# Closed-loop stepper motor with holding brake

**Who it is for**
- Builders of small robots and lifting axes. The load hangs directly on the motor and must not drop when power fails.

**What it must do**
- Hold 1.0 N m continuously at 4 A a phase, in 1.8° steps
- Run at 1,000 rpm from a 48 V two-phase drive, with at least 0.5 N m left
- Lose about 21 W at full hold, brake included (coils at 20 °C)
- Report position at 1,000 lines a turn, as differential A and B signals from 5 V
- Brake: closed without power, holds 1.2 N m, releases on 24 V ±10%, hot or cold. It holds at standstill; emergency stops are rare
- Shaft load: 75 N sideways, 13.5 mm ahead of the mounting face, and 15 N endways

**What it must fit**
- NEMA 23 face: 57 mm square, 5 mm holes on a 47.14 mm square, pilot 38.1 x 1.6 mm, mounting screws driven from behind
- Shaft 8 mm, 21 mm long, with a flat 15 mm long and 7.5 mm across
- At most 145 mm behind the mounting face, 80 mm high and 1.4 kg
- No plug or cable behind the rear face
- Our cable set: Micro-Fit 3.0 four-way plug (43645-0400) for the phases, latching eight-way plug at 1.5 mm pitch for signals and brake

**Environment and service**
- Dry, dusty indoor air up to 40 °C; insulation class 130 °C
- Brake overhaul must leave the motor's active parts undisturbed

**Volume, cost, supply**
- 6,000 a year; factory cost at most 95 euros
- We make motors and drives, with our own presswork, winding, machining, grinding, moulding, board assembly and test. Regular suppliers forge, cast, extrude, sinter, fabricate, coat, and deliver rubber, magnets and bearings.

**Design reasoning**

## What the load asks

Three loads size the motor: 1.0 N m held for good, 1.2 N m held without power, and 75 N across the shaft. The front bearing's centre lies 5.5 mm behind the mounting face, so the side load overhangs it by 19 mm. With 60.5 mm between the bearings, the front one carries 75 x 79.5 / 60.5 = 99 N. A 608 bearing, rated at about 3.3 kN, has a life of (3,300 / 99)³ = 37,000 million turns.

## Motor, brake and encoder in a row

The brake sits behind the motor and the encoder behind the brake. An encoder between them could be trimmed or replaced only with the brake off. At the end it stays open until the cover goes on, and the shaft can step down from 8 to 7 to 6 mm as its torque falls.

One tube over motor and brake would be 105 mm long, with the rear bearing's cap buried inside. I split it into a 56 mm shell and a 36.5 mm brake housing, with the cap between them. The tie screws close the motor by themselves, so the brake can come off while the magnetised rotor stays in its stator. Flange, shell, rear cap, housing and cover add up to 4.5 + 56 + 12.5 + 36.5 + 20 = 129.5 mm.

Behind the flange, the frame's corners are relieved along its whole length. A 7 mm screw head has 1.8 mm beside it, and a driver reaches it from behind.

## Torque from a 36 mm stack

The rotor has 50 teeth, which gives 200 steps a turn. One rotor section would need cups about 17 mm long, and its magnet's 675 mm² face would feed a rim of 1,750 mm². Two sections with 7.5 mm cups give each magnet a rim of 774 mm², so the flux stays dense. I estimate 1.15 N m before the motor slips.

The shaft is 303 stainless, since a magnetic one would short the magnets. An aluminium washer keeps the sections' flux apart. The teeth stand a quarter pitch off the shaft's flat, so turning every second cup over gives the half-pitch offset. One die therefore serves all four cups, which the cost aim favours.

Each pole carries 20 turns of 0.63 mm wire. At 1,000 rpm the current alternates at 833 Hz: 4 A through 1.5 mH takes 31 V. Back-EMF, 1.15 / (4 x √2) x 105 rad/s = 21 V, and 2 V of resistance lie a quarter cycle away, so a phase needs about 39 V of the 48 V. I expect about 0.7 N m there.

## Keeping 0.08 mm of air

The gap is 0.08 mm a side. At the ends of their tolerances, spigots take 0.03, bearing seats 0.025, and run-outs and shaft bend 0.015. That leaves 0.01 mm. So each cap's bearing seat and motor spigot are turned in one chucking, the stator is honed true to the shell's seats, and the rotor is ground between the shaft's centres.

The shell is shrunk on with 0.09 mm of interference. Warming by 85 K takes back about 0.05 mm, and two keys stop the stack from turning. A wave washer preloads the bearings with about 30 N, twice the end load.

## A brake that fits a 52 mm bore

Six springs, each pressed 2.85 mm at 7.6 N/mm, give 130 N. The disc rubs on both faces at a mean radius of 16.85 mm. With friction of 0.35, it holds 2 x 0.35 x 130 x 0.01685 = 1.5 N m. A single face would need 203 N for 1.2 N m. I estimate the hot magnet's pull on 21.6 V at only 158 N across the widest new gap, so it couldn't release such springs.

Six ground spacers set the gap to 0.15 ±0.03 mm. Three of them guide the armature and take its torque. The disc is one pressing of phenolic friction compound, skimmed on both bands, so no glue line enters the gap. It slides on a splined hub of sintered steel, keyed and bonded to the shaft.

The yoke is also the wall between brake dust and encoder. An O-ring seals its rim, a lip seal closes the shaft's passage, and potting closes the lead hole.

## Reading 1,000 lines

A reflective head needs parts on one side of the disc only, so head, line driver and plugs share one board. A transmissive encoder would need parts on both sides. The head reads 318 lines an inch, which puts 1,000 lines at a radius of 12.71 mm. The disc runs 0.75 mm from it. That puts the disc 1.8 mm from the board. The line driver is 1.75 mm high and would clear it by only 0.05 mm, so it stands beyond the disc's edge.

## Processes at 6,000 a year

Caps and cover have bosses, ribs and pockets. Milling them from block would spend the cost aim on chips, so they are die-cast in A380 and machined only at seats, joints and holes. Shell and housing have one section throughout and are sawn from 6063 extrusions.

The laminations are stamped in 0.5 mm electrical steel and locked into stacks by the die, which saves welding or bonding. Armature and counter plate are stamped and ground flat; the armature's thickness also sets the brake's gap. The yoke is pressed and sintered with its coil groove. Slot insulators, bobbin, bracket, hood and power socket are moulded. Bearings, magnets, seals, code disc, signal socket, warning label and screws are bought.

## Plugs that face the flange

Both sockets face forward, so their cables leave over the shell. The power socket sits on the rear cap, and its four pins enter a socket strip on the stator's connection board. No phase wire passes the brake. The signal socket sits under the hood, with its mouth 0.8 mm above the top of the power socket. Its eight leads serve encoder and brake.

## Building and overhauling it

1. The wound stack goes into the hot shell and is honed.
2. The motor is built up on its rear cap. A dowel clocks the stator before the pins meet their strip. Rotor, front cap and tie screws follow, and then the rotor is magnetised.
3. The brake is built and gauged aside. It goes on with 24 V on its coil, so that the disc floats onto the hub.
4. Encoder, housing, cover and hood follow.

For an overhaul, steps 4 and 3 are undone and the motor stays shut. With its brake off and no power it can't hold a hanging load, so the overhaul instructions begin: "Set the load down or prop it before you loosen a screw."

## Check against the brief

- **Holding 1.0 N m:** 1.15 N m estimated; to be tested.
- **0.5 N m at 1,000 rpm:** about 0.7 estimated; to be tested.
- **Steps and encoder:** met for 1.8° and 1,000 lines. Differential A and B come from the line driver on the encoder board; the signals are to be tested.
- **Losses:** met, 2 x 4² x 0.44 + 24² / 82 = 21 W with coils at 20 °C. Warm copper raises the total.
- **Brake holding 1.2 N m:** to be tested; 1.5 N m by calculation, also at the 0.2 mm wear limit, if the friction is 0.35.
- **Release on 24 V ±10%:** to be tested; the hot case at low voltage has the least margin. At the 0.2 mm wear limit its pull may fall to 158 x (0.18 / 0.2)² = 128 N, no more than the springs' force: if it fails to release there, they must be softer, or the coil stronger.
- **Shaft loads:** met for strength and preload. Bending at the 7.6 mm undercut is 1,370 N mm / 43 mm³ = 32 MPa; trebled for the notch, 96 MPa against 303's fatigue limit of about 240 MPa. The 30 N preload exceeds 15 N. That the rotor stays clear of the stator under 75 N is to be tested, with only 0.01 mm to spare.
- **NEMA 23 face, shaft and screw access:** met: 57 mm square, 5 mm holes on 47.14 mm, pilot 38.1 x 1.6 mm, shaft 8 x 21 mm, flat 15 mm long and 7.5 mm across, 1.8 mm beside each head.
- **Size:** met, 129.5 of 145 mm behind the face and 70.5 of 80 mm high.
- **Mass:** met, at 1.16 kg by specification and about 1.25 kg by a sum of the pieces, of 1.4 kg.
- **Rear face clear:** met; both sockets face forward.
- **Cable set:** plug fits to be tested.
- **Heat:** 21 W over 0.036 m² at 12 W/m²K warms the frame by about 50 K, and warm copper adds a few more. The winding should reach 110 to 120 °C in 40 °C air, near its class's 130 °C; to be tested, with the encoder's 105 °C plugs. The frame itself then passes 90 °C and burns at a touch, so a hot-surface warning is glued into the rear cover's sunk panel, where it faces whoever comes from behind with a driver. The mounting instructions say: "Fit the motor out of reach, or behind a guard that lets air through."
- **Dry, dusty air:** suits close metal seams, a hood gasket and shielded bearings. The output end has no seal; dust entry is to be tested, and a rubber-sealed front bearing fitted if it fails.
- **Overhaul:** met; the tie screws keep the motor shut.
- **Cost:** not costed, so 95 euros isn't shown; pieces and work must be priced. Cast caps, extruded tubes, one rotor die and interlocked stacks serve it.

Four weak spots stay open. The air gap has 0.01 mm to spare; if shaft bend and magnetic side pull work out higher, the spigots must fit closer. The disc is renewed at a 0.2 mm gap, which can be only 0.02 mm of wear from new; the wear of emergency stops must be worked out, and the gap's tolerance cut to suit. The closed brake has about 0.8° of play, which the buyer must be asked about. The shell thins to 1.2 mm at its corner reliefs, where the shrink fit's stress gathers, so its grip and strength need calculating and testing; a larger root radius would thicken it.

design.py (build123d, millimetres) builds the pieces and their assembly, and ends with product, the parts list, where each made piece names the folder of its shop programs. Its other words: bodies: what moves as one, the first standing still; joins: how the copies of a body hold; joints: a tree, each at 0 in the pose drawn; after: joints that move first; flexible: thin and springy; stops: copies that meet at the end of a range; springs: their two ends; cables: drawn only; order: each copy with the way it comes from, and how far; show: about six seconds of the product at work; in_place: wound, tied or threaded where it sits; yearly: how many are made in a year; spec: the ratings, loads, sizes and flows of such a product; drives: what moves each axis; tools: tool points with their payload. Part 1 of 2:

FILE: design.py
"""Closed-loop hybrid stepper motor, 57 mm frame, with a spring-applied holding brake and a 1,000-line encoder.

Pieces are drawn with Z along the shaft toward the rear and Y up. Stations (..._Z) count from the flange face.
"""
import functools
import math

from build123d import *


# ---- Frame
FRAME = 57
RELIEF_AT, RELIEF_R, EDGE_R = 18.25, 4.5, 1.2  # corner reliefs: their walls from the axis, root radius, outer edges
FLANGE_T, FLANGE_R = 4.5, 2
SHELL_L, REAR_CAP_L, HOUSING_L, COVER_L = 56, 12.5, 36.5, 20
SHELL_Z = FLANGE_T
REAR_CAP_Z = SHELL_Z + SHELL_L
HOUSING_Z = REAR_CAP_Z + REAR_CAP_L
COVER_Z = HOUSING_Z + HOUSING_L
FIXING_PITCH, FIXING_D = 47.14, 5  # NEMA 23 hole pattern
PILOT_D, PILOT_H = 38.1, 1.6  # NEMA 23 pilot
FRONT_BORE, MAIN_BORE, HOUSING_BORE = 52, 53, 52.2  # H7 bores for the spigots and the brake's O-ring
CAP_PLAY, SPIGOT_PLAY = 0.01, 0.04  # on the two g6 spigots that centre the bearings, and on the others
STATOR_SEAT, SHRINK = 52.9, 0.09  # H6; the shell is shrunk on at 150 C, and is still tight when the motor is 85 K warm
SHELL_RAW_BORE, HOUSING_RAW_BORE = 51.2, 51.4  # as extruded
SPIGOT_L, SHORT_SPIGOT_L, HOUSING_SEAT_L = 2.5, 2, 2.5
LEAD_IN, RING_LEAD_IN = 0.4, 0.35  # chamfer on spigots and seats; at 30 degrees for the O-ring
HOUSING_BEVELS = (0.5, 0.1)  # front and rear seam of the brake housing; the gasket crosses the rear one
MOULDED_PLAY = 0.2  # round a moulding that fits into another piece
STOCK, ROOT_R = 0.4, 0.8  # left on the castings for machining; at the roots of their ribs and bosses
CREASE_AT, CAP_DRAFT, CREASE_DRAFT = 9.5, 1, 5  # the rear cap's parting line and the draft on either side
CAP_FLOOR, CAP_BOSS_D, CAP_BOSS_H = 11, 7, 4.5  # room in the rear cap, bosses for the brake screws
NOTCH_HALF, NOTCH_FROM, NOTCH_FLARE, NOTCH_DRAFT = 6.4, 22, 25, 2.5  # dovetailed wire notch in the rear cap
COVER_DRAFT, COVER_EDGE_R = 0.6, 0.6
PANEL_D, PANEL_FLOOR_D, PANEL_DEPTH = 48, 39, 0.8
LABEL_R, LABEL_CORNER, LABEL_T = 17, 2, 0.25  # the hot-surface warning, a triangle on the panel's floor
COVER_ROOM_D, COVER_WALL = 50.4, 2
COVER_NOTCH_W, COVER_NOTCH_L = 12.5, 8.5  # way of the signal leads
POCKET_R, POCKET_DEPTH = 3.3, 3.5

# ---- Fastenings
M3_PITCH, M3_TAP, M3_CLEAR = 0.5, 2.5, 3.2  # clearance of ISO 273, fine series
COVER_SCREW_AT, COVER_SCREW_L = (25.2, 15.6), 60  # the first of four, set like a pinwheel
COVER_THREAD_L, COVER_DRILL_L = 8, 9.5
TIE_R, TIE_ANGLE, TIE_L, TIE_SEAT, TIE_HEAD_BORE = 28.2, 60, 65, 5, 5.7  # M3 tie screws
CHANNEL_W, KEY_ANGLES = 3.4, (30, 210)  # the shell's channels for tie screws and stator keys
DOWEL_AT, DOWEL_D, DOWEL_L = (12, -26), 2, 8  # one clocks each joint of the frame
DOWEL_TIGHT, DOWEL_FREE, DOWEL_DRILL, DOWEL_DRILL_L = 1.98, 2.03, 1.9, 5

# ---- Stator and rotor
# Two rotor sections, each a magnet between two cups, stand in one stator. Both phases at 4 A hold 1.15 N m; a phase has 0.44 ohm and 1.5 mH.
SHEET_T, STATOR_SHEETS, CUP_SHEETS, SECTIONS = 0.5, 72, 15, 2
STACK_Z, STACK_L, CUP_L = 14.5, STATOR_SHEETS * SHEET_T, CUP_SHEETS * SHEET_T
STACK_END_Z = STACK_Z + STACK_L
LOCK_D, LOCK_H, LOCKS, STATOR_LOCK_R, ROTOR_LOCK_R = 1.5, 0.25, 4, 24.4, 10  # half-sheared pegs, by which the die locks the sheets into stacks
LOCK_GRIP = 0.02  # a peg takes the die's size, its pit the punch's
# At the ends of their tolerances a cap's spigot takes 0.03 of the air gap, its bearing's seat 0.025, run-outs and the shaft's bend 0.015.
STATOR_D, STATOR_BORE, AIR_GAP = STATOR_SEAT + SHRINK, 33, 0.08
POLES, POLE_W, POLE_TEETH = 8, 5.8, 6
SLOT_FLOOR, SLOT_R, SLOT_CORNER = 18.35, 23.7, 0.5
ROTOR_D, ROTOR_TEETH, TOOTH_W = STATOR_BORE - 2 * AIR_GAP, 50, 0.82
TOOTH_PITCH = 360 / ROTOR_TEETH
ROTOR_GAP_DEPTH, STATOR_GAP_DEPTH = 0.9, 0.7
EAR_W, EAR_R = 3.3, 28
MAGNET_D, MAGNET_T, SPACER_D, SPACER_T = 31, 2, 18, 1.9
SECTION_L = 2 * CUP_L + MAGNET_T
SECTION_ZS = [STACK_Z + k * (SECTION_L + SPACER_T) for k in range(SECTIONS)]
SLEEVE_PLAY, SLEEVE_WALL, SLEEVE_L, SLEEVE_MOUTH, SLEEVE_DRAFT = 0.05, 0.85, STACK_L / 2 - 0.5, 2.2, 0.65
END_PLATE_T, RIM_H, RIM_D, RIM_BORE = 1, 5, 48.8, 45.9
INSULATOR_R = 0.4  # in the sleeves' corners and at the roots of rim and guards
GUARD_BORE, GUARD_D, GUARD_H, GUARD_ANGLE = 34, 36.6, 4.4, 17
PEG_R, PEG_D, PEG_H, PEG_HOLE = 23.7, 1.4, 2, 1.7
COIL_WIRE, COIL_BUILD = 0.63, 3.05  # 20 turns on each pole, in five layers
BOARD_T = 1.6
RING_BOARD_D, RING_BOARD_BORE, RING_BOARD_Z = 52, 25, STACK_END_Z + RIM_H
COIL_PAD, COIL_HOLE, STRIP_HOLE = (2.2, 21.2), 0.9, 1.1
STRIP_Y, STRIP_T, STRIP_H, STRIP_FUNNEL = 17.4, 2.6, 10, 0.7  # the socket strip that takes the power socket's pins

# ---- Shaft and bearings
SHAFT_D, SHAFT_OUT, FLAT_L, FLAT_ACROSS = 7.99, 21, 15, 7.5  # 8 mm output end, 0 / -0.013
BEARING_BORE, BEARING_D, BEARING_W, JOURNAL_D = 8, 22, 7, 8.005  # 608 on k5 journals, in H7 seats
FRONT_SEAT_D, REAR_SEAT_D = 22.02, 22.01
FRONT_BEARING_Z, REAR_BEARING_Z, WAVE_H, WAVE_STRIP = 2, 62.5, 1, 0.3
COLLAR_D, ROTOR_BORE, ROTOR_FLAT, ROTOR_PRESS, RING_PLAY = 12, 10, 4.3, 0.03, 0.1  # the cups are pressed on, and have no play on their flat; a carbide die holds their bore to 0.01
ROTOR_SEAT_Z = STACK_Z - SPACER_T
HUB_BORE, DISC_HUB_BORE, SLIP_PLAY = 7, 6, 0.02
KEY_W, KEY_L, KEYWAY_DEPTH, HUB_KEYWAY_DEPTH = 2, 6, 1.2, 1  # DIN 6885 A 2 x 2 x 6
CLIP_GROOVE_D, CLIP_T, CLIP_GROOVE_W = 5, 0.7, 0.75  # DIN 6799 - 5
UNDERCUT_W, UNDERCUT_DEPTH, SHAFT_BEVEL = 1.1, 0.2, 0.4
SHAFT_END_Z, SET_FLAT = 122.5, 2.5

# ---- Brake
# It holds 1.5 N m, with 0.8 degrees of backlash. Hot, and on 24 V less a tenth, it releases until wear has opened its gap to 0.2.
# Disc, armature and spacers are each finished to thickness, so the gap is held to 0.03.
BRAKE_D, BRAKE_BOLT_R, BRAKE_GAP = 51, 21.5, 0.15
MOUNT_ANGLE, POST_ANGLE, SPRING_ANGLE, SPRINGS = 0, 60, 30, 6
PLATE_T, PLATE_BORE, PLATE_PILOT_D, PLATE_PILOT_H, ARMATURE_BORE = 2.8, 24, 23.85, 1.5, 17
DISC_D, DISC_T, BAND_BORE, DISC_WEB_T = 37.4, 4, 30, 3.2
SPLINES, SPLINE_ROOT, SPLINE_D, SPLINE_W = 6, 13, 16, 3.5  # ISO 14, 6 x 13 x 16
SPLINE_PLAY, SPLINE_RADIAL_PLAY, SPLINE_LEAD_IN = 0.04, 0.1, 0.4
HUB_TOOTH_PLAY = 0.04  # the hub's teeth are d10 in the disc's H11 slots, the standard's sliding fit
HUB_L = 8
GAP_SPACER_D, SPACER_SEAT_D, SPACER_SEAT_L = 4.97, 5, 1.5
GAP_SPACER_L = DISC_T + PLATE_T + BRAKE_GAP + SPACER_SEAT_L
GUIDE_D, CLEARING_W = 5.03, 5.4  # the armature's reamed holes on three spacers, and its notches round the other three
YOKE_L, YOKE_BORE, GROOVE_BORE, GROOVE_D, GROOVE_DEPTH = 17, 14, 25, 36.4, 14
YOKE_THREAD_L, YOKE_LEAD_HOLE, LEAD_ANGLE = 7.5, 4, 230
YOKE_LEAD_R = (GROOVE_BORE + GROOVE_D) / 4
BOBBIN_L, BOBBIN_WALL, BARREL_D, WINDING_D = 13.7, 0.8, 26.9, 35.5  # 21 layers of 59 turns, 0.2 over the enamel, under two turns of tape
# An O-ring round the yoke and a lip seal in its bore shut the brake's dust off from the encoder.
RING_BORE, RING_CORD, RING_GROOVE_W, RING_GROOVE_AT = 49, 2, 2.7, 5
SEAL_D, SEAL_W, SEAL_SEAT_L = 16, 4, 4.2  # radial shaft seal 7 x 16 x 4, in an H8 seat
SPRING_D, SPRING_WIRE, SPRING_COILS, SPRING_FREE, SPRING_POCKET_D, SPRING_POCKET_L = 4, 0.7, 9, 12, 4.2, 9
SPRING_L = SPRING_POCKET_L + BRAKE_GAP
PLATE_SCREW_L, SUNK_HEAD_D, PLATE_SINK_D, MOUNT_SCREW_L = 16, 6.72, 6.9, 35
PLATE_Z = HOUSING_Z + SHORT_SPIGOT_L
HUB_Z = PLATE_Z + 0.5
DISC_Z = PLATE_Z + PLATE_T
ARMATURE_Z = DISC_Z + DISC_T
YOKE_Z = ARMATURE_Z + PLATE_T + BRAKE_GAP
YOKE_BACK_Z = YOKE_Z + YOKE_L
BOBBIN_Z = YOKE_Z + GROOVE_DEPTH - BOBBIN_L

# ---- Encoder
# At the full 4 A the frame runs 50 K over its surroundings: the read head is rated 115 C, the line driver 125 C, the plugs 105 C.
BOARD_Z, BOARD_D, BOARD_BORE, BOARD_SCREW_L = 111, 49, 11, 16
BRACKET_H, POST_D, ARM_T, RIB_W = BOARD_Z - YOKE_BACK_Z, 6.8, 2, 1.4
TRACK_R, HEAD_SIZE, HEAD_GAP = 12.71, (4, 4, 1.05), 0.75  # 1,000 lines at the read head's 318 an inch
CODE_DISC_D, CODE_DISC_BORE, CODE_DISC_T = 29, 10, 0.3
CODE_DISC_Z = BOARD_Z + BOARD_T + HEAD_SIZE[2] + HEAD_GAP
DRIVER_SIZE, DRIVER_X = (6, 9.9, 1.75), 19  # SO-16, measured over its leads; it stands beyond the code disc's edge
DISC_PILOT_L, DISC_FLANGE_D, DISC_FLANGE_T, DISC_HUB_D, DISC_HUB_L = 0.8, 18, 1.5, 13, 8.3
SET_SCREW_AT, SET_SCREW_L = 5.3, 4
DISC_HUB_Z = CODE_DISC_Z + CODE_DISC_T - DISC_PILOT_L
PLUG_PITCH, PLUG_H, PLUG_REACH, SIGNAL_WAYS, BRAKE_WAYS = 1.25, 4.25, 4.75, 8, 2  # JST GH
PLUG_Y, BRAKE_PLUG_AT = 19.6, (18, -8.25)  # the brake's plug: along LEAD_ANGLE and across it
BOARD_NOTCH_W = 3.4  # the brake's leads are laid into it from the rim

# ---- Hood and sockets
HOOD_Z, HOOD_L, HOOD_W, HOOD_H, HOOD_Y = 95, 33.5, 31, 12.7, FRAME / 2 + 0.8
HOOD_SHOULDER, HOOD_TOP_W, HOOD_REAR_BEVEL, HOOD_FRONT_BEVEL, HOOD_DRAFT = 4.2, 21, 4.7, 2.2, 1
HOOD_SCREW_X, HOOD_SCREW_ALONG, HOOD_SCREW_L, RECESS_W = 11.5, (8.6, 25.1), 10, 6.6
HOOD_WALL, HOOD_HOLE, NECK_W, NECK_H = 1.8, 3.4, 16, 9.9
GASKET_T, GASKET_INSET = 1, 0.5  # a dust seal, squeezed by a fifth
FOOT_D, FOOT_H = 5.6, HOOD_Y - FRAME / 2  # the hood stands on four feet, which set that squeeze
GASKET_WINDOW = (13, 25)
NOSE_W, NOSE_H, NOSE_L = 23, 7, 4
SIGNAL_PITCH, SIGNAL_Y, SIGNAL_TAIL = 1.5, 7.5, 5.5  # the mouth stands so high that plug and cable pass over the power socket
SIGNAL_MOUTH_W, SIGNAL_MOUTH_H, SIGNAL_MOUTH_L = 13.6, 3.2, 5
BLOCK_W, BLOCK_FROM, BLOCK_END, BLOCK_Y, BLOCK_TIER, BLOCK_WAIST, BLOCK_H = 16, 1.5, 12.6, 28.4, 3, 0.7, 6
TIER_FROM, TIER_L, TIER_BEVEL = 3, 11.1, 1
REAR_RECESS_W, REAR_RECESS_H, REAR_RECESS_L, REAR_RECESS_Y = 13.6, 2, 1.6, 30.3
# The power socket's face takes a Molex Micro-Fit 3.0 plug of four ways in one row (43645-0400)
PIN_Y, PIN_PITCH, MOUTH_H, MOUTH_L, MOUTH_KEY = 31, 3, 2.6, 6.6, 0.7
PIN_W = 0.6  # stock wire, for the standard's 0.64 square
ROOF_W, ROOF_Y, CATCH_W, CATCH_H, CATCH_AT, CATCH_L, LATCH_ROOM_W, LATCH_ROOM_L = 13.4, 33, 1.4, 1.3, 1, 3, 5.2, 8
PIN_TIP, PIN_BACK, PIN_BEND_R = 3.3, 9.2, 1  # each pin is a U; its lower leg plugs into the stator's socket strip
TONGUE_W, TONGUE_T = 11.6, 2.8  # carries the pins down into the rear cap


# ---------------------------------------------------------------- Patterns and sketches
def polar(r, angle):
    return r * math.cos(math.radians(angle)), r * math.sin(math.radians(angle))


def circle_of(r, first, count):
    return [polar(r, first + 360 * k / count) for k in range(count)]


def row(pitch, count):
    return [(k - (count - 1) / 2) * pitch for k in range(count)]


def turned(x, y, angle):
    return polar(math.hypot(x, y), angle + math.degrees(math.atan2(y, x)))


def slope(angle):
    return math.tan(math.radians(angle))


FIXINGS = circle_of(FIXING_PITCH / math.sqrt(2), 45, 4)
TIES = circle_of(TIE_R, TIE_ANGLE, 4)
COVER_SCREWS = [turned(*COVER_SCREW_AT, 90 * k) for k in range(4)]
MOUNTS = circle_of(BRAKE_BOLT_R, MOUNT_ANGLE, 3)
POSTS = circle_of(BRAKE_BOLT_R, POST_ANGLE, 3)
SPRING_SEATS = circle_of(BRAKE_BOLT_R, SPRING_ANGLE, SPRINGS)
PEGS = circle_of(PEG_R, 180 / POLES, 4)
POLE_ANGLES = [360 * k / POLES for k in range(POLES)]
COIL_PADS = [polar(math.hypot(*COIL_PAD), a + side * math.degrees(math.atan2(*COIL_PAD))) for a in POLE_ANGLES for side in (-1, 1)]
PIN_XS = row(PIN_PITCH, 4)
STATOR_LOCKS, ROTOR_LOCKS = circle_of(STATOR_LOCK_R, 45, LOCKS), circle_of(ROTOR_LOCK_R, 45, LOCKS)
HOOD_SCREWS = [(side * HOOD_SCREW_X, along) for along in HOOD_SCREW_ALONG for side in (-1, 1)]


def outline(points, plane=Plane.XY):
    """A polygon; a third number rounds that corner."""
    with BuildSketch(plane) as sketch:
        corners = [p[:2] for p in points]
        clockwise = sum(a[0] * b[1] - a[1] * b[0] for a, b in zip(corners, corners[1:] + corners[:1])) < 0
        Polygon(*(corners[::-1] if clockwise else corners), align=None)
        for x, y, radius in (p for p in points if len(p) == 3):
            fillet(sketch.vertices().sort_by_distance((x, y, 0))[0], radius)
    return sketch.sketch


def section(points):
    """A half section (radius, z), to be revolved about Z."""
    return outline(points, Plane.XZ)


def mirrored(half):
    return [*half, *((-p[0], *p[1:]) for p in reversed(half))]


def frame_outline(z=0):
    """The square frame with its four corner reliefs."""
    with BuildSketch(Plane.XY.offset(z)) as sketch:
        Rectangle(FRAME, FRAME)
        with GridLocations(2 * RELIEF_AT + FRAME, 2 * RELIEF_AT + FRAME, 2, 2):
            RectangleRounded(FRAME, FRAME, RELIEF_R, mode=Mode.SUBTRACT)
        fillet([v for v in sketch.vertices() if max(abs(v.X), abs(v.Y)) > FRAME / 2 - 0.01], EDGE_R)
    return sketch.sketch


def bore_tool(steps, sink=0, point=False):
    """What drills, reamers and taps take away below z = 0: (diameter, depth) from the mouth inward, a countersink and a drill point."""
    first, last = steps[0][0] / 2, steps[-1]
    points = [(0, 0.5), (sink / 2 + 0.5, 0.5), (first, first - sink / 2)] if sink else [(0, 0.5), (first, 0.5)]
    for (d, depth), below in zip(steps, [*steps[1:], None]):
        points += [(d / 2, -depth)] + ([(below[0] / 2, -depth)] if below else [])
    with BuildPart() as tool:
        revolve(section([*points, (0, -last[1] - point * last[0] / 2 / slope(59))]), Axis.Z)
    return tool.part


def dowel_hole(d):
    return bore_tool([(d, DOWEL_DRILL_L)], sink=d + 0.4, point=True)


def from_rear(places, z):
    return [Pos(*p, z) for p in places]


def from_front(places, z):
    return [Pos(*p, z) * Rot(180, 0, 0) for p in places]


def from_top(x, y, z):
    return Pos(x, y, z) * Rot(-90, 0, 0)


def spigot_cut(d, face, length):
    """The section that is turned away round a spigot; a negative length points to the front."""
    way, r, end = math.copysign(1, length), d / 2, face + length
    return section([(r, face), (FRAME, face), (FRAME, end + way), (r - LEAD_IN - 1, end + way), (r - LEAD_IN, end), (r, end - way * LEAD_IN)])


def seat_cut(d, mouth, depth):
    """The section of a bored seat with its lead-in; a negative depth runs to the front."""
    way, r = math.copysign(1, depth), d / 2
    return section([(0, mouth - way), (r + LEAD_IN + 1, mouth - way), (r, mouth + way * LEAD_IN), (r, mouth + depth), (0, mouth + depth)])


def ring(outer, inner, height):
    with BuildPart() as part:
        with BuildSketch():
            Circle(outer / 2)
            Circle(inner / 2, mode=Mode.SUBTRACT)
        extrude(amount=height)
    return part.part


# ---------------------------------------------------------------- Frame
FRONT_BOSS_Z = FRONT_BEARING_Z + BEARING_W + 1
REAR_BOSS_AT = REAR_BEARING_Z - REAR_CAP_Z - 1
REAR_SEAT_L = 1 + BEARING_W + WAVE_H


@functools.cache
def front_cap_casting():
    back, top, seat = FLANGE_T + STOCK, FLANGE_T + SPIGOT_L, FRONT_BEARING_Z + STOCK
    pilot, spigot, nose, boss = PILOT_D / 2 + STOCK, FRONT_BORE / 2 + STOCK, -PILOT_H, FRONT_BOSS_Z
    with BuildPart() as part:
        with BuildSketch(Plane.XY.offset(back)):
            RectangleRounded(FRAME, FRAME, FLANGE_R)
        extrude(amount=-back - STOCK, taper=2)
        Cylinder(25, 4 * FLANGE_T, mode=Mode.SUBTRACT)
        # Pilot, bearing boss and spigot, cored out between them
        revolve(section([(4.6, nose), (pilot, nose), (pilot + 0.1, -STOCK), (spigot + 0.1, -STOCK), (spigot + 0.1, back), (spigot - 0.1, top),
                         (23.4, top), (23, 2.2, 1), (14.3, 2.2, 1), (13.8, boss), (10.7, boss), (10.25, seat), (8.8, seat), (8.6, 1), (4.9, 1)]), Axis.Z)
        # Ribs
        with BuildSketch(Plane.XY.offset(2)):
            with PolarLocations(18.7, 4, 45):
                Rectangle(11, 2.4)
        extrude(amount=4, taper=5)
        fillet(part.edges(Select.NEW), ROOT_R)
    return part.part


def make_front_cap():
    with BuildPart() as part:
        add(front_cap_casting())
        revolve(spigot_cut(PILOT_D - SPIGOT_PLAY, 0, -PILOT_H), Axis.Z, mode=Mode.SUBTRACT)
        revolve(spigot_cut(FRONT_BORE - CAP_PLAY, FLANGE_T, SPIGOT_L), Axis.Z, mode=Mode.SUBTRACT)
        revolve(seat_cut(FRONT_SEAT_D, FRONT_BOSS_Z, FRONT_BEARING_Z - FRONT_BOSS_Z), Axis.Z, mode=Mode.SUBTRACT)
        with Locations(*from_rear(FIXINGS, FLANGE_T)):
            add(bore_tool([(FIXING_D, FLANGE_T + 1)]), mode=Mode.SUBTRACT)
        with Locations(*from_rear(TIES, FLANGE_T)):
            add(bore_tool([(3, FLANGE_T + 1)]), mode=Mode.SUBTRACT)
        with Locations(*from_rear([DOWEL_AT], FLANGE_T)):
            add(bore_tool([(DOWEL_TIGHT, FLANGE_T + 1)], sink=DOWEL_TIGHT + 0.4), mode=Mode.SUBTRACT)
    return part.part


def shell_profile():
    """The extrusion, with open channels for the tie screws and the stator's keys."""
    with BuildSketch() as sketch:
        add(frame_outline())
        Circle(SHELL_RAW_BORE / 2, mode=Mode.SUBTRACT)
        for angle in (*(TIE_ANGLE + 90 * k for k in range(4)), *KEY_ANGLES):
            with Locations(polar(TIE_R - 3, angle)):
                SlotCenterToCenter(6, CHANNEL_W, rotation=angle, mode=Mode.SUBTRACT)
    return sketch.sketch


SHOULDER_DEPTH, SEAT_DEPTH = REAR_CAP_Z - STACK_Z, REAR_CAP_Z - STACK_END_Z  # the two ends of the stator's seat, from the shell's rear face


def make_shell():
    with BuildPart() as part:
        extrude(shell_profile(), amount=SHELL_L)
        revolve(seat_cut(FRONT_BORE, 0, SHELL_L), Axis.Z, mode=Mode.SUBTRACT)
        revolve(seat_cut(MAIN_BORE, SHELL_L, 1 - SEAT_DEPTH), Axis.Z, mode=Mode.SUBTRACT)
        revolve(section([(r, SHELL_L - depth) for r, depth in ((0, SEAT_DEPTH - 1), (MAIN_BORE / 2, SEAT_DEPTH - 1), (STATOR_SEAT / 2, SEAT_DEPTH),
                                                              (STATOR_SEAT / 2, SHOULDER_DEPTH), (0, SHOULDER_DEPTH))]), Axis.Z, mode=Mode.SUBTRACT)
        with Locations(*from_front([DOWEL_AT], 0), *from_rear([DOWEL_AT], SHELL_L)):
            add(dowel_hole(DOWEL_FREE), mode=Mode.SUBTRACT)
    return part.part


def notch_outline(low, high, z, play=0):
    """The dovetail between two heights, as wide as it is at z."""
    half = NOTCH_HALF + (CAP_FLOOR - z) * slope(NOTCH_DRAFT) / math.cos(math.radians(NOTCH_FLARE)) - play
    return outline(mirrored([(half + (FRAME / 2 - y) * slope(NOTCH_FLARE), y) for y in (low, high)]), Plane.XY.offset(z))


def wire_notch():
    with BuildPart() as part:
        extrude(notch_outline(NOTCH_FROM, FRAME / 2 + 4, CAP_FLOOR), amount=-CAP_FLOOR - 6, taper=-NOTCH_DRAFT)
    return part.part


@functools.cache
def rear_cap_casting():
    spigot, nose, back = MAIN_BORE / 2 + STOCK, -SPIGOT_L, REAR_CAP_L + STOCK
    deck, boss, seat = back + SHORT_SPIGOT_L, REAR_BOSS_AT, REAR_BOSS_AT + REAR_SEAT_L - STOCK
    pilot, top = PLATE_PILOT_D / 2 + STOCK, REAR_CAP_L + SHORT_SPIGOT_L + PLATE_PILOT_H
    with BuildPart() as part:
        extrude(frame_outline(CREASE_AT), amount=-CREASE_AT - STOCK, taper=CAP_DRAFT)
        extrude(frame_outline(CREASE_AT), amount=back - CREASE_AT, taper=CREASE_DRAFT)
        Cylinder(25, 4 * REAR_CAP_L, mode=Mode.SUBTRACT)
        # Two spigots, the bearing boss and the deck that carries the brake
        revolve(section([(24.3, nose), (spigot - 0.1, nose), (spigot + 0.05, -STOCK), (spigot + 0.05, back), (spigot - 0.1, deck), (pilot + 0.1, deck), (pilot, top),
                         (9.1, top), (8.6, seat), (10.2, seat), (10.7, boss), (13.8, boss), (14.4, CAP_FLOOR, 1), (23.6, CAP_FLOOR, 1)]), Axis.Z)
        # Bosses for the brake screws
        with BuildSketch(Plane.XY.offset(CAP_FLOOR + 0.5)):
            with PolarLocations(BRAKE_BOLT_R, 3, MOUNT_ANGLE):
                Circle(CAP_BOSS_D / 2)
                Rectangle(3.5, CAP_BOSS_D, align=(Align.MIN, Align.CENTER))
        extrude(amount=-CAP_BOSS_H - 0.5, taper=4)
        fillet(part.edges(Select.NEW), ROOT_R)
        add(wire_notch(), mode=Mode.SUBTRACT)
    return part.part


def make_rear_cap():
    deck = REAR_CAP_L + SHORT_SPIGOT_L
    with BuildPart() as part:
        add(rear_cap_casting())
        revolve(spigot_cut(MAIN_BORE - CAP_PLAY, 0, -SPIGOT_L), Axis.Z, mode=Mode.SUBTRACT)
        revolve(seat_cut(REAR_SEAT_D, REAR_BOSS_AT, REAR_SEAT_L), Axis.Z, mode=Mode.SUBTRACT)
        revolve(spigot_cut(MAIN_BORE - SPIGOT_PLAY, REAR_CAP_L, SHORT_SPIGOT_L), Axis.Z, mode=Mode.SUBTRACT)
        revolve(spigot_cut(PLATE_PILOT_D, deck, PLATE_PILOT_H), Axis.Z, mode=Mode.SUBTRACT)
        with Locations(*from_rear(TIES, deck)):
            add(bore_tool([(TIE_HEAD_BORE, deck - TIE_SEAT), (M3_CLEAR, deck + 1)]), mode=Mode.SUBTRACT)
        with Locations(*from_rear(COVER_SCREWS, REAR_CAP_L)):
            add(bore_tool([(3, COVER_THREAD_L), (M3_TAP, COVER_DRILL_L)], sink=3.2, point=True), mode=Mode.SUBTRACT)
        with Locations(*from_rear(MOUNTS, deck)):
            add(bore_tool([(3, deck - CAP_FLOOR + CAP_BOSS_H + 1)], sink=3.4), mode=Mode.SUBTRACT)
        with Locations(*from_front([DOWEL_AT], 0), *from_rear([DOWEL_AT], REAR_CAP_L)):
            add(dowel_hole(DOWEL_TIGHT), mode=Mode.SUBTRACT)
    return part.part


def housing_profile():
    with BuildSketch() as sketch:
        add(frame_outline())
        Circle(HOUSING_RAW_BORE / 2, mode=Mode.SUBTRACT)
    return sketch.sketch


HOOD_THREAD_L = 8  # through the top wall


def make_brake_housing():
    with BuildPart() as part:
        extrude(housing_profile(), amount=HOUSING_L)
        for end, bevel in zip((0, -1), HOUSING_BEVELS):
            chamfer(part.faces().sort_by(Axis.Z)[end].outer_wire().edges(), bevel)
        bore = HOUSING_BORE / 2
        revolve(section([(0, 0), (bore + RING_LEAD_IN, 0), (bore + RING_LEAD_IN, HOUSING_SEAT_L), (bore, HOUSING_SEAT_L + RING_LEAD_IN / slope(30)),
                         (bore, HOUSING_L), (0, HOUSING_L)]), Axis.Z, mode=Mode.SUBTRACT)
        revolve(seat_cut(MAIN_BORE, 0, HOUSING_SEAT_L), Axis.Z, mode=Mode.SUBTRACT)
        revolve(seat_cut(MAIN_BORE, HOUSING_L, -HOUSING_SEAT_L), Axis.Z, mode=Mode.SUBTRACT)
        with Locations(*from_rear(COVER_SCREWS, HOUSING_L)):
            add(bore_tool([(M3_CLEAR, HOUSING_L + 1)]), mode=Mode.SUBTRACT)
        with Locations(*from_front([DOWEL_AT], 0), *from_rear([DOWEL_AT], HOUSING_L)):
            add(dowel_hole(DOWEL_FREE), mode=Mode.SUBTRACT)
        with Locations(*(from_top(x, FRAME / 2, HOOD_Z + along - HOUSING_Z) for x, along in HOOD_SCREWS[:2])):
            add(bore_tool([(3, HOOD_THREAD_L)], sink=3.4), mode=Mode.SUBTRACT)
    return part.part


def cover_notch():
    with BuildPart() as part:
        with BuildSketch(Plane.XY.offset(COVER_NOTCH_L)):
            with Locations((0, FRAME / 2)):
                Rectangle(COVER_NOTCH_W, 12)
        extrude(amount=-COVER_NOTCH_L - 5, taper=-3)
    return part.part


@functools.cache
def cover_casting():
    spigot, nose, floor = MAIN_BORE / 2 + STOCK, -SHORT_SPIGOT_L, COVER_L - PANEL_DEPTH - COVER_WALL
    with BuildPart() as part:
        extrude(frame_outline(-STOCK), amount=COVER_L + STOCK, taper=COVER_DRAFT)
        fillet(part.faces().sort_by(Axis.Z)[-1].edges(), COVER_EDGE_R)
        revolve(section([(0, nose), (spigot - 0.1, nose), (spigot + 0.05, -STOCK), (0, -STOCK)]), Axis.Z)
        revolve(section([(0, nose), (COVER_ROOM_D / 2, nose), (COVER_ROOM_D / 2 - (floor - nose) * slope(2.5), floor, 1.5), (0, floor)]), Axis.Z, mode=Mode.SUBTRACT)
        # Pad that is milled flat for the hood's gasket
        with BuildSketch(Plane.XY.offset(-STOCK)):
            with Locations((0, FRAME / 2 + STOCK)):
                Rectangle(HOOD_W, 1.5, align=(Align.CENTER, Align.MAX))
        extrude(amount=HOOD_Z + HOOD_L - COVER_Z + STOCK, taper=COVER_DRAFT)
        # Round panel
        revolve(section([(0, COVER_L), (PANEL_D / 2, COVER_L), (PANEL_FLOOR_D / 2, COVER_L - PANEL_DEPTH), (0, COVER_L - PANEL_DEPTH)]), Axis.Z, mode=Mode.SUBTRACT)
        # Open pockets for the screw heads
        with BuildSketch(Plane.XY.offset(COVER_L - POCKET_DEPTH)):
            with PolarLocations(0, 4):
                with Locations((COVER_SCREW_AT[0] - POCKET_R, COVER_SCREW_AT[1] - POCKET_R)):
                    RectangleRounded(12, 12, POCKET_R, align=Align.MIN)
        extrude(amount=POCKET_DEPTH + 1, taper=-3, mode=Mode.SUBTRACT)
        add(cover_notch(), mode=Mode.SUBTRACT)
    return part.part


def make_rear_cover():
    with BuildPart() as part:
        add(cover_casting())
        with Locations((0, FRAME / 2)):
            Box(FRAME, 2 * STOCK, 3 * COVER_L, align=(Align.CENTER, Align.MIN, Align.CENTER), mode=Mode.SUBTRACT)
        revolve(spigot_cut(MAIN_BORE - SPIGOT_PLAY, 0, -SHORT_SPIGOT_L), Axis.Z, mode=Mode.SUBTRACT)
        with Locations(*from_front(COVER_SCREWS, 0)):
            add(bore_tool([(M3_CLEAR, COVER_L - POCKET_DEPTH + 1)]), mode=Mode.SUBTRACT)
        with Locations(*from_front([DOWEL_AT], 0)):
            add(dowel_hole(DOWEL_TIGHT), mode=Mode.SUBTRACT)
        with Locations(*(from_top(x, FRAME / 2, HOOD_Z + along - COVER_Z) for x, along in HOOD_SCREWS[2:])):
            add(bore_tool([(3, HOOD_THREAD_L)], sink=3.4), mode=Mode.SUBTRACT)
    return part.part


def make_warning_label():
    with BuildPart() as part:
        extrude(outline([(*polar(LABEL_R, angle), LABEL_CORNER) for angle in (90, 210, 330)]), amount=LABEL_T)
    return part.part


# ---------------------------------------------------------------- Hood and sockets
def hood_form(inset=0):
    """The hood's body, or the room that lies so far inside it."""
    half, rear, top = HOOD_W / 2 - inset, HOOD_L - inset, HOOD_H - inset
    shoulder, rear_knee, front_knee = HOOD_SHOULDER - inset / 4, HOOD_H - HOOD_REAR_BEVEL - 0.4 * inset, HOOD_H - HOOD_FRONT_BEVEL - 0.4 * inset
    lean = slope(HOOD_DRAFT)
    with BuildPart() as part:
        extrude(outline(mirrored([(half, 0), (half - shoulder * lean, shoulder), (HOOD_TOP_W / 2 - 0.6 * inset, top)])), amount=HOOD_L)
        extrude(outline([(0, inset), (front_knee, inset + front_knee * lean), (top, HOOD_FRONT_BEVEL + 0.4 * inset),
                         (top, HOOD_L - HOOD_REAR_BEVEL - 0.4 * inset), (rear_knee, rear - rear_knee * lean), (0, rear)], Plane.YZ),
                amount=HOOD_W, both=True, mode=Mode.INTERSECT)
    return part.part


def recess_outline(width, y):
    """A round-ended slot at each hood screw, open to the side."""
    with BuildSketch(Plane.ZX.offset(y)) as sketch:
        with Locations(*((along, x + math.copysign(4, x)) for x, along in HOOD_SCREWS)):
            SlotCenterToCenter(8, width, rotation=90)
    return sketch.sketch


def hood_room():
    with BuildPart() as part:
        add(hood_form(HOOD_WALL))
        extrude(recess_outline(RECESS_W + 2 * HOOD_WALL - 0.4, 0), amount=HOOD_H, taper=-HOOD_DRAFT, mode=Mode.SUBTRACT)
        # Doorway for the signal socket's neck
        extrude(outline(mirrored([(NECK_W / 2 + MOULDED_PLAY + 0.15, 0), (NECK_W / 2 + MOULDED_PLAY, NECK_H)]), Plane.XY.offset(-1)), amount=HOOD_WALL + 1.5)
    return part.part


def make_hood():
    with BuildPart() as part:
        add(hood_form())
        add(hood_room(), mode=Mode.SUBTRACT)
        extrude(recess_outline(RECESS_W, HOOD_SHOULDER), amount=HOOD_H, taper=-HOOD_DRAFT, mode=Mode.SUBTRACT)
        with BuildSketch(Plane.ZX):
            with Locations(*((along, x) for x, along in HOOD_SCREWS)):
                Circle(FOOT_D / 2)
        extrude(amount=-FOOT_H, taper=HOOD_DRAFT)
        with BuildSketch(Plane.ZX.offset(HOOD_SHOULDER)):
            with Locations(*((along, x) for x, along in HOOD_SCREWS)):
                Circle(HOOD_HOLE / 2)
        extrude(amount=-HOOD_SHOULDER - FOOT_H, taper=-HOOD_DRAFT, mode=Mode.SUBTRACT)
    return part.part


def make_hood_gasket():
    """Drawn flat, with Y along the hood."""
    with BuildPart() as part:
        with BuildSketch():
            with Locations((0, HOOD_L / 2)):
                RectangleRounded(HOOD_W - 2 * GASKET_INSET, HOOD_L - 2 * GASKET_INSET, 0.5)
                RectangleRounded(*GASKET_WINDOW, 2, mode=Mode.SUBTRACT)
            with Locations(*((x + math.copysign(4, x), along) for x, along in HOOD_SCREWS)):
                SlotCenterToCenter(8, FOOT_D + 2 * MOULDED_PLAY, mode=Mode.SUBTRACT)
        extrude(amount=GASKET_T)
    return part.part


def make_signal_socket():
    """Foot, shroud and collar; the hood's front wall stands between foot and collar."""
    neck, half, low, high = HOOD_WALL + 0.3, SIGNAL_MOUTH_W / 2, SIGNAL_Y - SIGNAL_MOUTH_H / 2, SIGNAL_Y + SIGNAL_MOUTH_H / 2
    with BuildPart() as part:
        extrude(outline(mirrored([(NOSE_W / 2, 0), (NOSE_W / 2, NOSE_H, 1.5)])), amount=-NOSE_L)
        extrude(outline(mirrored([(NECK_W / 2, 0), (NECK_W / 2, NECK_H, 1)])), amount=-NOSE_L)
        extrude(outline(mirrored([(NECK_W / 2, 0), (NECK_W / 2, NECK_H)])), amount=neck)
        extrude(outline(mirrored([(NECK_W / 2 + 1.5, 0), (NECK_W / 2 + 1.5, NOSE_H)]), Plane.XY.offset(neck)), amount=1.2)
        # Catch for the plug's latch, keyed mouth and contacts
        extrude(outline([(NECK_H, -NOSE_L), (NECK_H + 0.8, 1.6 - NOSE_L), (NECK_H + 0.8, 2.1 - NOSE_L), (NECK_H, 2.1 - NOSE_L)], Plane.YZ), amount=1.5, both=True)
        extrude(outline(mirrored([(half - 1, low), (half, low + 1), (half, high)]), Plane.XY.offset(-NOSE_L)), amount=SIGNAL_MOUTH_L, mode=Mode.SUBTRACT)
        chamfer(part.faces().sort_by(Axis.Z)[0].inner_wires()[0].edges(), LEAD_IN)
        with BuildSketch(Plane.XY.offset(1.5 - NOSE_L)):
            with Locations(*((x, SIGNAL_Y) for x in row(SIGNAL_PITCH, SIGNAL_WAYS))):
                Rectangle(0.4, 0.4)
        extrude(amount=NOSE_L - 1.5 + SIGNAL_TAIL)
    return part.part


def make_contact_pin():
    """Square wire, bent to a U in the YZ plane."""
    with BuildPart() as part:
        with BuildLine(Plane.YZ):
            FilletPolyline((PIN_Y, PIN_TIP), (PIN_Y, PIN_BACK), (STRIP_Y, PIN_BACK), (STRIP_Y, PIN_TIP), radius=PIN_BEND_R)
        with BuildSketch(Plane.XY.offset(PIN_TIP)):
            with Locations((0, PIN_Y)):
                Rectangle(PIN_W, PIN_W)
        sweep()
    return part.part


def socket_mouth():
    """Its two cut corners take the plug one way only. The 0.4 webs between the plug's noses wouldn't fill, and are left out"""
    wide, half = PIN_XS[-1] + MOUTH_H / 2, MOUTH_H / 2
    keyed = mirrored([(wide - MOUTH_KEY, PIN_Y - half), (wide, PIN_Y - half + MOUTH_KEY), (wide, PIN_Y + half)])
    with BuildPart() as part:
        extrude(outline(keyed, Plane.XY.offset(BLOCK_FROM + MOUTH_L)), amount=-MOUTH_L - 1, taper=-0.6)
        # Lead-in
        with BuildSketch(Plane.XY.offset(BLOCK_FROM + LEAD_IN + 0.1)):
            with Locations((0, PIN_Y)):
                Rectangle(2 * wide + 0.15, MOUTH_H + 0.15)
        extrude(amount=-LEAD_IN - 0.6, taper=-37)
    return part.part


def latch_room(height=2):
    """The room for the plug's latch, with the catch standing in it"""
    foot, crest = BLOCK_FROM + CATCH_AT, ROOF_Y + CATCH_H
    with BuildPart() as part:
        with Locations((0, ROOF_Y, BLOCK_FROM)):
            Box(LATCH_ROOM_W, height, LATCH_ROOM_L, align=(Align.CENTER, Align.MIN, Align.MIN))
        extrude(outline([(ROOF_Y, foot), (crest, foot + CATCH_H / slope(30)), (crest, foot + CATCH_L), (ROOF_Y, foot + CATCH_L)], Plane.YZ),
                amount=CATCH_W / 2, both=True, mode=Mode.SUBTRACT)
    return part.part


TONGUE_FROM = PIN_BACK - TONGUE_T / 2


def tongue_outline(z):
    return outline(mirrored([(TONGUE_W / 2, STRIP_Y - STRIP_T / 2), (TONGUE_W / 2, MAIN_BORE / 2 + 1)]), Plane.XY.offset(z))


def make_power_socket():
    half, tier, top, parting = BLOCK_W / 2, BLOCK_Y + BLOCK_TIER, BLOCK_Y + BLOCK_H, Plane.XY.offset(TIER_FROM)
    base = outline(mirrored([(half, BLOCK_Y), (half, tier)]), parting)
    with BuildPart() as part:
        extrude(base, amount=BLOCK_END - TIER_FROM, taper=CAP_DRAFT)
        extrude(base, amount=BLOCK_FROM - TIER_FROM)
        extrude(outline(mirrored([(half - BLOCK_WAIST, tier - 1), (half - BLOCK_WAIST, tier + 2)]), parting), amount=BLOCK_END - TIER_FROM, taper=CAP_DRAFT)
        # The upper tier overhangs at the rear; a narrow roof runs on from it to the face
        extrude(outline(mirrored([(half, tier + BLOCK_WAIST), (half, top - TIER_BEVEL), (half - TIER_BEVEL, top)]), parting), amount=TIER_L, taper=CAP_DRAFT)
        extrude(outline(mirrored([(ROOF_W / 2, tier), (ROOF_W / 2, ROOF_Y)]), parting), amount=BLOCK_FROM - TIER_FROM)
        # Dovetail foot, bedded in sealant, and the tongue under it
        extrude(notch_outline(MAIN_BORE / 2, BLOCK_Y + 1, TIER_FROM, play=MOULDED_PLAY / 2), amount=CAP_FLOOR - MOULDED_PLAY - TIER_FROM, taper=NOTCH_DRAFT)
        extrude(notch_outline(MAIN_BORE / 2, BLOCK_Y, TIER_FROM, play=MOULDED_PLAY / 2), amount=-TIER_FROM)
        extrude(tongue_outline(TONGUE_FROM), amount=TONGUE_T, taper=CAP_DRAFT)
        # Recess under the overhang
        with BuildSketch(Plane.XY.offset(BLOCK_END)):
            with Locations((0, REAR_RECESS_Y)):
                RectangleRounded(REAR_RECESS_W, REAR_RECESS_H, 0.8)
        extrude(amount=-REAR_RECESS_L, taper=2, mode=Mode.SUBTRACT)
        add(socket_mouth(), mode=Mode.SUBTRACT)
        add(latch_room(), mode=Mode.SUBTRACT)
        # It is moulded round its pins
        with Locations(*((x, 0) for x in PIN_XS)):
            add(make_contact_pin(), mode=Mode.SUBTRACT)
    return part.part


# ---------------------------------------------------------------- Stator
GAP_W = math.pi * ROTOR_D / ROTOR_TEETH - TOOTH_W
SLOT_MOUTH = 2 * STATOR_BORE / 2 * math.sin(math.radians(180 / POLES - (POLE_TEETH - 1) * TOOTH_PITCH / 2) - TOOTH_W / STATOR_BORE)


def slot_outline(inset=0, corner=SLOT_CORNER):
    """The room between two poles, lying along X."""
    half = math.radians(180 / POLES)
    edge = lambda x: (x, x * math.tan(half) - (POLE_W / 2 + inset) / math.cos(half))
    near, far = edge(SLOT_FLOOR + inset), edge(FRAME / 2)
    with BuildSketch() as sketch:
        add(outline([near, far, (far[0], -far[1]), (near[0], -near[1])]))
        Circle(SLOT_R - inset, mode=Mode.INTERSECT)
        fillet(sketch.vertices(), corner)
    return sketch.sketch


def stator_rim():
    with BuildSketch() as sketch:
        Circle(STATOR_D / 2)
        for angle in KEY_ANGLES:
            with Locations(polar(EAR_R - 2, angle)):
                RectangleRounded(4, EAR_W, 0.5, rotation=angle)
    return sketch.sketch


def stator_bore(stock=0):
    """The toothed bore, with the mouths of the slots."""
    with BuildSketch() as sketch:
        Circle(STATOR_BORE / 2 - stock)
        for pole in POLE_ANGLES:
            with PolarLocations(STATOR_BORE / 2 + STATOR_GAP_DEPTH - 1.5, POLE_TEETH - 1, pole - (POLE_TEETH - 2) * TOOTH_PITCH / 2, (POLE_TEETH - 1) * TOOTH_PITCH):
                SlotOverall(3, GAP_W)
        with PolarLocations(SLOT_FLOOR - 1, POLES, 180 / POLES):
            Rectangle(4, SLOT_MOUTH)
    return sketch.sketch


def stator_sheet_outline():
    with BuildSketch() as sketch:
        add(stator_rim())
        add(stator_bore(), mode=Mode.SUBTRACT)
        with PolarLocations(0, POLES, 180 / POLES):
            add(slot_outline(), mode=Mode.SUBTRACT)
    return sketch.sketch


def lamination(shape, locks, last=False):
    """A sheet with a pit below and a peg above at each lock. The last of a stack is pierced there, which parts it from the next stack."""
    with BuildPart() as part:
        extrude(shape, amount=SHEET_T)
        with Locations(*locks):
            if not last:
                Cylinder((LOCK_D + LOCK_GRIP) / 2, SHEET_T + LOCK_H, align=(Align.CENTER, Align.CENTER, Align.MIN))
            Cylinder(LOCK_D / 2, SHEET_T if last else LOCK_H, align=(Align.CENTER, Align.CENTER, Align.MIN), mode=Mode.SUBTRACT)
    return part.part


def make_stator_lamination():
    return lamination(stator_sheet_outline(), STATOR_LOCKS)


def make_stator_end_lamination():
    return lamination(stator_sheet_outline(), STATOR_LOCKS, last=True)


def sleeve_opening(depth=0):
    """The room in a sleeve, so far below the stack's end."""
    draft = depth * slope(SLEEVE_DRAFT)
    with BuildSketch(Plane.XY.offset(-depth)) as sketch:
        add(slot_outline(SLEEVE_PLAY + SLEEVE_WALL + draft, INSULATOR_R))
        with Locations((SLOT_FLOOR - 1, 0)):
            Rectangle(5 - 2 * draft, SLEEVE_MOUTH - 2 * draft)
    return sketch.sketch


def sleeve_room():
    with BuildPart() as part:
        loft([sleeve_opening(), sleeve_opening(SLEEVE_L + 1)])
    return part.part


def make_slot_insulator():
    """z = 0 lies on the stack's end; the sleeves line the slots to its middle."""
    with BuildPart() as sleeve:
        extrude(slot_outline(SLEEVE_PLAY), amount=-SLEEVE_L, taper=SLEEVE_DRAFT)
        add(sleeve_room(), mode=Mode.SUBTRACT)
    with BuildPart() as part:
        # End plate; its rim and guards keep the end turns off the shell and the rotor
        revolve(section([(GUARD_BORE / 2, 0), (RIM_D / 2, 0), (RIM_D / 2, END_PLATE_T), (RIM_D / 2 - 0.05, RIM_H), (RIM_BORE / 2 + 0.05, RIM_H),
                         (RIM_BORE / 2, END_PLATE_T, INSULATOR_R), (GUARD_BORE / 2, END_PLATE_T)]), Axis.Z)
        with BuildSketch(Plane.XY.offset(END_PLATE_T)):
            with PolarLocations(0, POLES):
                add(outline([(0, 0), polar(RIM_D / 2, -GUARD_ANGLE), polar(RIM_D / 2, GUARD_ANGLE)]))
            Circle(GUARD_D / 2, mode=Mode.INTERSECT)
            Circle(GUARD_BORE / 2, mode=Mode.SUBTRACT)
        extrude(amount=GUARD_H - END_PLATE_T, taper=1)
        fillet([e for e in part.edges().filter_by(GeomType.CIRCLE) if abs(e.radius - GUARD_D / 2) < 0.01], INSULATOR_R)
        with BuildSketch():
            with PolarLocations(0, POLES, 180 / POLES):
                add(sleeve_opening())
        extrude(amount=RIM_H, mode=Mode.SUBTRACT)
        with PolarLocations(0, POLES, 180 / POLES):
            add(sleeve.part)
        with BuildSketch(Plane.XY.offset(RIM_H - 0.5)):
            with Locations(*PEGS):
                Circle(PEG_D / 2)
        extrude(amount=PEG_H + 0.5, taper=1)
    return part.part


def make_coil():
    """On the pole along X; z = 0 is the middle of the stack."""
    lined, half = SLEEVE_PLAY + SLEEVE_WALL + SLEEVE_L * slope(SLEEVE_DRAFT) + 0.01, math.radians(180 / POLES)
    core_w, core_l = POLE_W + 2 * lined, STACK_L + 2 * END_PLATE_T
    shoe = lambda y: ((SLOT_FLOOR + lined - abs(y) * math.sin(half)) / math.cos(half), y)
    wide = core_w / 2 + COIL_BUILD + 0.5
    with BuildPart() as part:
        with BuildSketch(Plane.YZ):
            RectangleRounded(core_w + 2 * COIL_BUILD, core_l + 2 * COIL_BUILD, COIL_BUILD)
            Rectangle(core_w, core_l, mode=Mode.SUBTRACT)
        extrude(amount=SLOT_R)
        with BuildSketch():
            add(outline([shoe(-wide), shoe(-core_w / 2), shoe(core_w / 2), shoe(wide), (SLOT_R, wide), (SLOT_R, -wide)]))
            Circle(SLOT_R - lined, mode=Mode.INTERSECT)
        extrude(amount=STACK_L, both=True, mode=Mode.INTERSECT)
        fillet([e for e in part.edges().filter_by(Axis.Z) if abs(abs(e.center().Y) - core_w / 2) < 0.01 and abs(e.center().Z) < 0.01], INSULATOR_R)
    return part.part


def make_connection_board():
    with BuildPart() as part:
        with BuildSketch():
            Circle(RING_BOARD_D / 2)
            Circle(RING_BOARD_BORE / 2, mode=Mode.SUBTRACT)
            with Locations(*PEGS):
                Circle(PEG_HOLE / 2, mode=Mode.SUBTRACT)
            with Locations(*COIL_PADS):
                Circle(COIL_HOLE / 2, mode=Mode.SUBTRACT)
            with Locations(*((x, STRIP_Y) for x in PIN_XS)):
                Circle(STRIP_HOLE / 2, mode=Mode.SUBTRACT)
        extrude(amount=BOARD_T)
    return part.part


def make_phase_socket():
    """A socket strip with a funnel at each contact; its tails end within the board."""
    with BuildPart() as part:
        Box(len(PIN_XS) * PIN_PITCH, STRIP_T, STRIP_H, align=(Align.CENTER, Align.CENTER, Align.MIN))
        with BuildSketch() as contacts:
            with Locations(*((x, 0) for x in PIN_XS)):
                Rectangle(PIN_W, PIN_W)
        extrude(amount=-BOARD_T)
        throats = Pos(0, 0, STRIP_H - STRIP_FUNNEL) * contacts.sketch
        extrude(throats, amount=-STRIP_H / 2, mode=Mode.SUBTRACT)
        extrude(throats, amount=STRIP_FUNNEL, taper=-45, mode=Mode.SUBTRACT)
    return part.part


# ---------------------------------------------------------------- Rotor
COLLAR_Z = FRONT_BEARING_Z + BEARING_W
JOURNAL_Z = FRONT_BEARING_Z - 1
CLIP_Z = HUB_Z + HUB_L
KEY_Z = HUB_Z + HUB_L / 2
ROTOR_SEAT_D, NECK_D = ROTOR_BORE + ROTOR_PRESS, ROTOR_BORE - 0.05  # the cups slide along the neck and find their flat before the press begins
HUB_SEAT_D, TAIL_D = HUB_BORE - SLIP_PLAY, DISC_HUB_BORE - SLIP_PLAY
UNDERCUT_D = BEARING_BORE - 2 * UNDERCUT_DEPTH
SHOULDER_BEVEL = 0.15  # leads the cups onto the neck, and the seal's lip onto its track
CENTRE_D = 2.5  # 60 degree centre holes

def make_shaft():
    c, centre = SHAFT_BEVEL, CENTRE_D / 2 / slope(30)
    out, journal, undercut, collar = SHAFT_D / 2, JOURNAL_D / 2, UNDERCUT_D / 2, COLLAR_D / 2
    seat, neck, hub, groove, tail = ROTOR_SEAT_D / 2, NECK_D / 2, HUB_SEAT_D / 2, CLIP_GROOVE_D / 2, TAIL_D / 2
    with BuildPart() as part:
        revolve(section([
            (0, centre - SHAFT_OUT), (CENTRE_D / 2, -SHAFT_OUT), (out - c, -SHAFT_OUT), (out, c - SHAFT_OUT), (out, JOURNAL_Z),
            (journal, JOURNAL_Z), (journal, COLLAR_Z - UNDERCUT_W), (undercut, COLLAR_Z - UNDERCUT_W), (undercut, COLLAR_Z), (collar, COLLAR_Z), (collar, ROTOR_SEAT_Z),
            (seat - UNDERCUT_DEPTH, ROTOR_SEAT_Z), (seat - UNDERCUT_DEPTH, ROTOR_SEAT_Z + UNDERCUT_W), (seat, ROTOR_SEAT_Z + UNDERCUT_W), (seat, STACK_END_Z),
            (neck, STACK_END_Z + 1), (neck, REAR_BEARING_Z - 2 * SHOULDER_BEVEL), (neck - SHOULDER_BEVEL, REAR_BEARING_Z),
            (undercut, REAR_BEARING_Z), (undercut, REAR_BEARING_Z + UNDERCUT_W), (journal, REAR_BEARING_Z + UNDERCUT_W), (journal, HUB_Z - 0.2), (journal - 0.2, HUB_Z),
            (hub, HUB_Z), (hub, CLIP_Z), (groove, CLIP_Z), (groove, CLIP_Z + CLIP_GROOVE_W), (hub, CLIP_Z + CLIP_GROOVE_W),
            (hub, DISC_HUB_Z - 2 * SHOULDER_BEVEL), (hub - SHOULDER_BEVEL, DISC_HUB_Z),
            (tail, DISC_HUB_Z), (tail, SHAFT_END_Z - c), (tail - c, SHAFT_END_Z), (CENTRE_D / 2, SHAFT_END_Z), (0, SHAFT_END_Z - centre)]), Axis.Z)
        # Flats for the load, the rotor cups and the encoder's set screw
        for height, start, end in SHAFT_FLATS:
            with Locations((0, height, start)):
                Box(COLLAR_D, 3, end - start, align=(Align.CENTER, Align.MIN, Align.MIN), mode=Mode.SUBTRACT)
        with BuildSketch(Plane.ZX.offset(HUB_BORE / 2 - KEYWAY_DEPTH)):
            with Locations((KEY_Z, 0)):
                SlotOverall(KEY_L + 0.1, KEY_W)
        extrude(amount=2, mode=Mode.SUBTRACT)
    return part.part


SHAFT_FLATS = [(FLAT_ACROSS - SHAFT_D / 2, -SHAFT_OUT, FLAT_L - SHAFT_OUT), (ROTOR_FLAT, ROTOR_SEAT_Z, REAR_BEARING_Z), (SET_FLAT, DISC_HUB_Z + 2, SHAFT_END_Z)]


def rotor_rim(stock=0):
    """The teeth stand a quarter pitch off the flat, so two cups whose pierced ends face each other stand half a pitch apart."""
    with BuildSketch() as sketch:
        Circle(ROTOR_D / 2 + stock)
        with PolarLocations(ROTOR_D / 2 - ROTOR_GAP_DEPTH + 1.5, ROTOR_TEETH, 90 + TOOTH_PITCH / 4):
            SlotOverall(3, GAP_W, mode=Mode.SUBTRACT)
    return sketch.sketch


def rotor_bore():
    with BuildSketch() as sketch:
        Circle(ROTOR_BORE / 2)
        with Locations((0, ROTOR_FLAT)):
            Rectangle(ROTOR_BORE, ROTOR_BORE, align=(Align.CENTER, Align.MIN), mode=Mode.SUBTRACT)
    return sketch.sketch


def rotor_sheet_outline():
    with BuildSketch() as sketch:
        add(rotor_rim())
        add(rotor_bore(), mode=Mode.SUBTRACT)
    return sketch.sketch


def make_rotor_lamination():
    return lamination(rotor_sheet_outline(), ROTOR_LOCKS)


def make_rotor_end_lamination():
    return lamination(rotor_sheet_outline(), ROTOR_LOCKS, last=True)


def make_magnet():
    return ring(MAGNET_D, ROTOR_BORE + RING_PLAY, MAGNET_T)


def make_rotor_spacer():
    """One bridges the undercut at the collar, the other keeps the two sections' flux apart."""
    return ring(SPACER_D, ROTOR_BORE + RING_PLAY, SPACER_T)


BALL_D, BALL_TRACK_R, BALLS = 3.97, 7.5, 7


def make_bearing_inner():
    with BuildPart() as part:
        add(ring(12.5, BEARING_BORE, BEARING_W))
        chamfer(part.edges().filter_by(GeomType.CIRCLE).sort_by(SortBy.RADIUS)[:2], 0.3)
        with Locations((0, 0, BEARING_W / 2)):
            Torus(BALL_TRACK_R, BALL_D / 2 + 0.02, mode=Mode.SUBTRACT)
    return part.part


def make_bearing_outer():
    """With its shields, cage and balls."""
    with BuildPart() as part:
        add(ring(BEARING_D, 13, BEARING_W))
        chamfer(part.edges().filter_by(GeomType.CIRCLE).sort_by(SortBy.RADIUS)[-2:], 0.3)
        with Locations(*from_rear(circle_of(BALL_TRACK_R, 90, BALLS), BEARING_W / 2)):
            Sphere(BALL_D / 2)
    return part.part


def make_wave_washer():
    """Three waves of 0.3 mm strip, 1.9 high when free, drawn a little into both seats. It is split, and springs out against its bore."""
    strip, swing = WAVE_STRIP, (WAVE_H - WAVE_STRIP) / 2 + 0.04
    rims = [Edge.make_spline([Vector(*polar(r, a), (WAVE_H - strip) / 2 + swing * math.cos(math.radians(3 * (a - 30)))) for a in range(5, 360, 10)]) for r in (9.2, REAR_SEAT_D / 2)]
    with BuildPart() as part:
        add(Solid.extrude(Face.make_surface_from_curves(*rims), (0, 0, strip)))
    return part.part


# ---------------------------------------------------------------- Brake
def spline_outline(play=0, radial=0):
    with BuildSketch() as sketch:
        Circle(SPLINE_ROOT / 2 + radial)
        with PolarLocations(SPLINE_D / 4, SPLINES, 90):
            Rectangle(SPLINE_D, SPLINE_W + play)
        Circle(SPLINE_D / 2 + radial, mode=Mode.INTERSECT)
    return sketch.sketch


def hub_bore():
    with BuildSketch() as sketch:
        Circle(HUB_BORE / 2)
        Rectangle(KEY_W + SLIP_PLAY, HUB_BORE / 2 + HUB_KEYWAY_DEPTH, align=(Align.CENTER, Align.MIN))
    return sketch.sketch


def hub_face():
    """The room behind the hub's rear face; its bevel leads the disc onto the spline."""
    r = SPLINE_D / 2
    return section([(0, HUB_L), (r - 0.9, HUB_L), (r - 0.2, HUB_L - 0.6), (r + 1, HUB_L - 0.6), (r + 1, HUB_L + 10), (0, HUB_L + 10)])


def make_brake_hub():
    with BuildPart() as part:
        with BuildSketch():
            add(spline_outline(-HUB_TOOTH_PLAY))
            add(hub_bore(), mode=Mode.SUBTRACT)
        extrude(amount=HUB_L)
        revolve(hub_face(), Axis.Z, mode=Mode.SUBTRACT)
        with Locations(*from_front([(0, 0)], 0)):
            add(bore_tool([(HUB_BORE, 1)], sink=HUB_BORE + 0.5), mode=Mode.SUBTRACT)
    return part.part


def make_key():
    with BuildPart() as part:
        with BuildSketch(Plane.ZX):
            SlotOverall(KEY_L, KEY_W)
        extrude(amount=KEY_W)
    return part.part


def make_e_clip():
    with BuildPart() as part:
        with BuildSketch():
            Circle(5.5)
            Circle(CLIP_GROOVE_D / 2, mode=Mode.SUBTRACT)
            Rectangle(4.1, 6, align=(Align.CENTER, Align.MAX), mode=Mode.SUBTRACT)
            with PolarLocations(2.5, 2, 25, 260):
                Circle(1.3, mode=Mode.SUBTRACT)
        extrude(amount=CLIP_T)
    return part.part
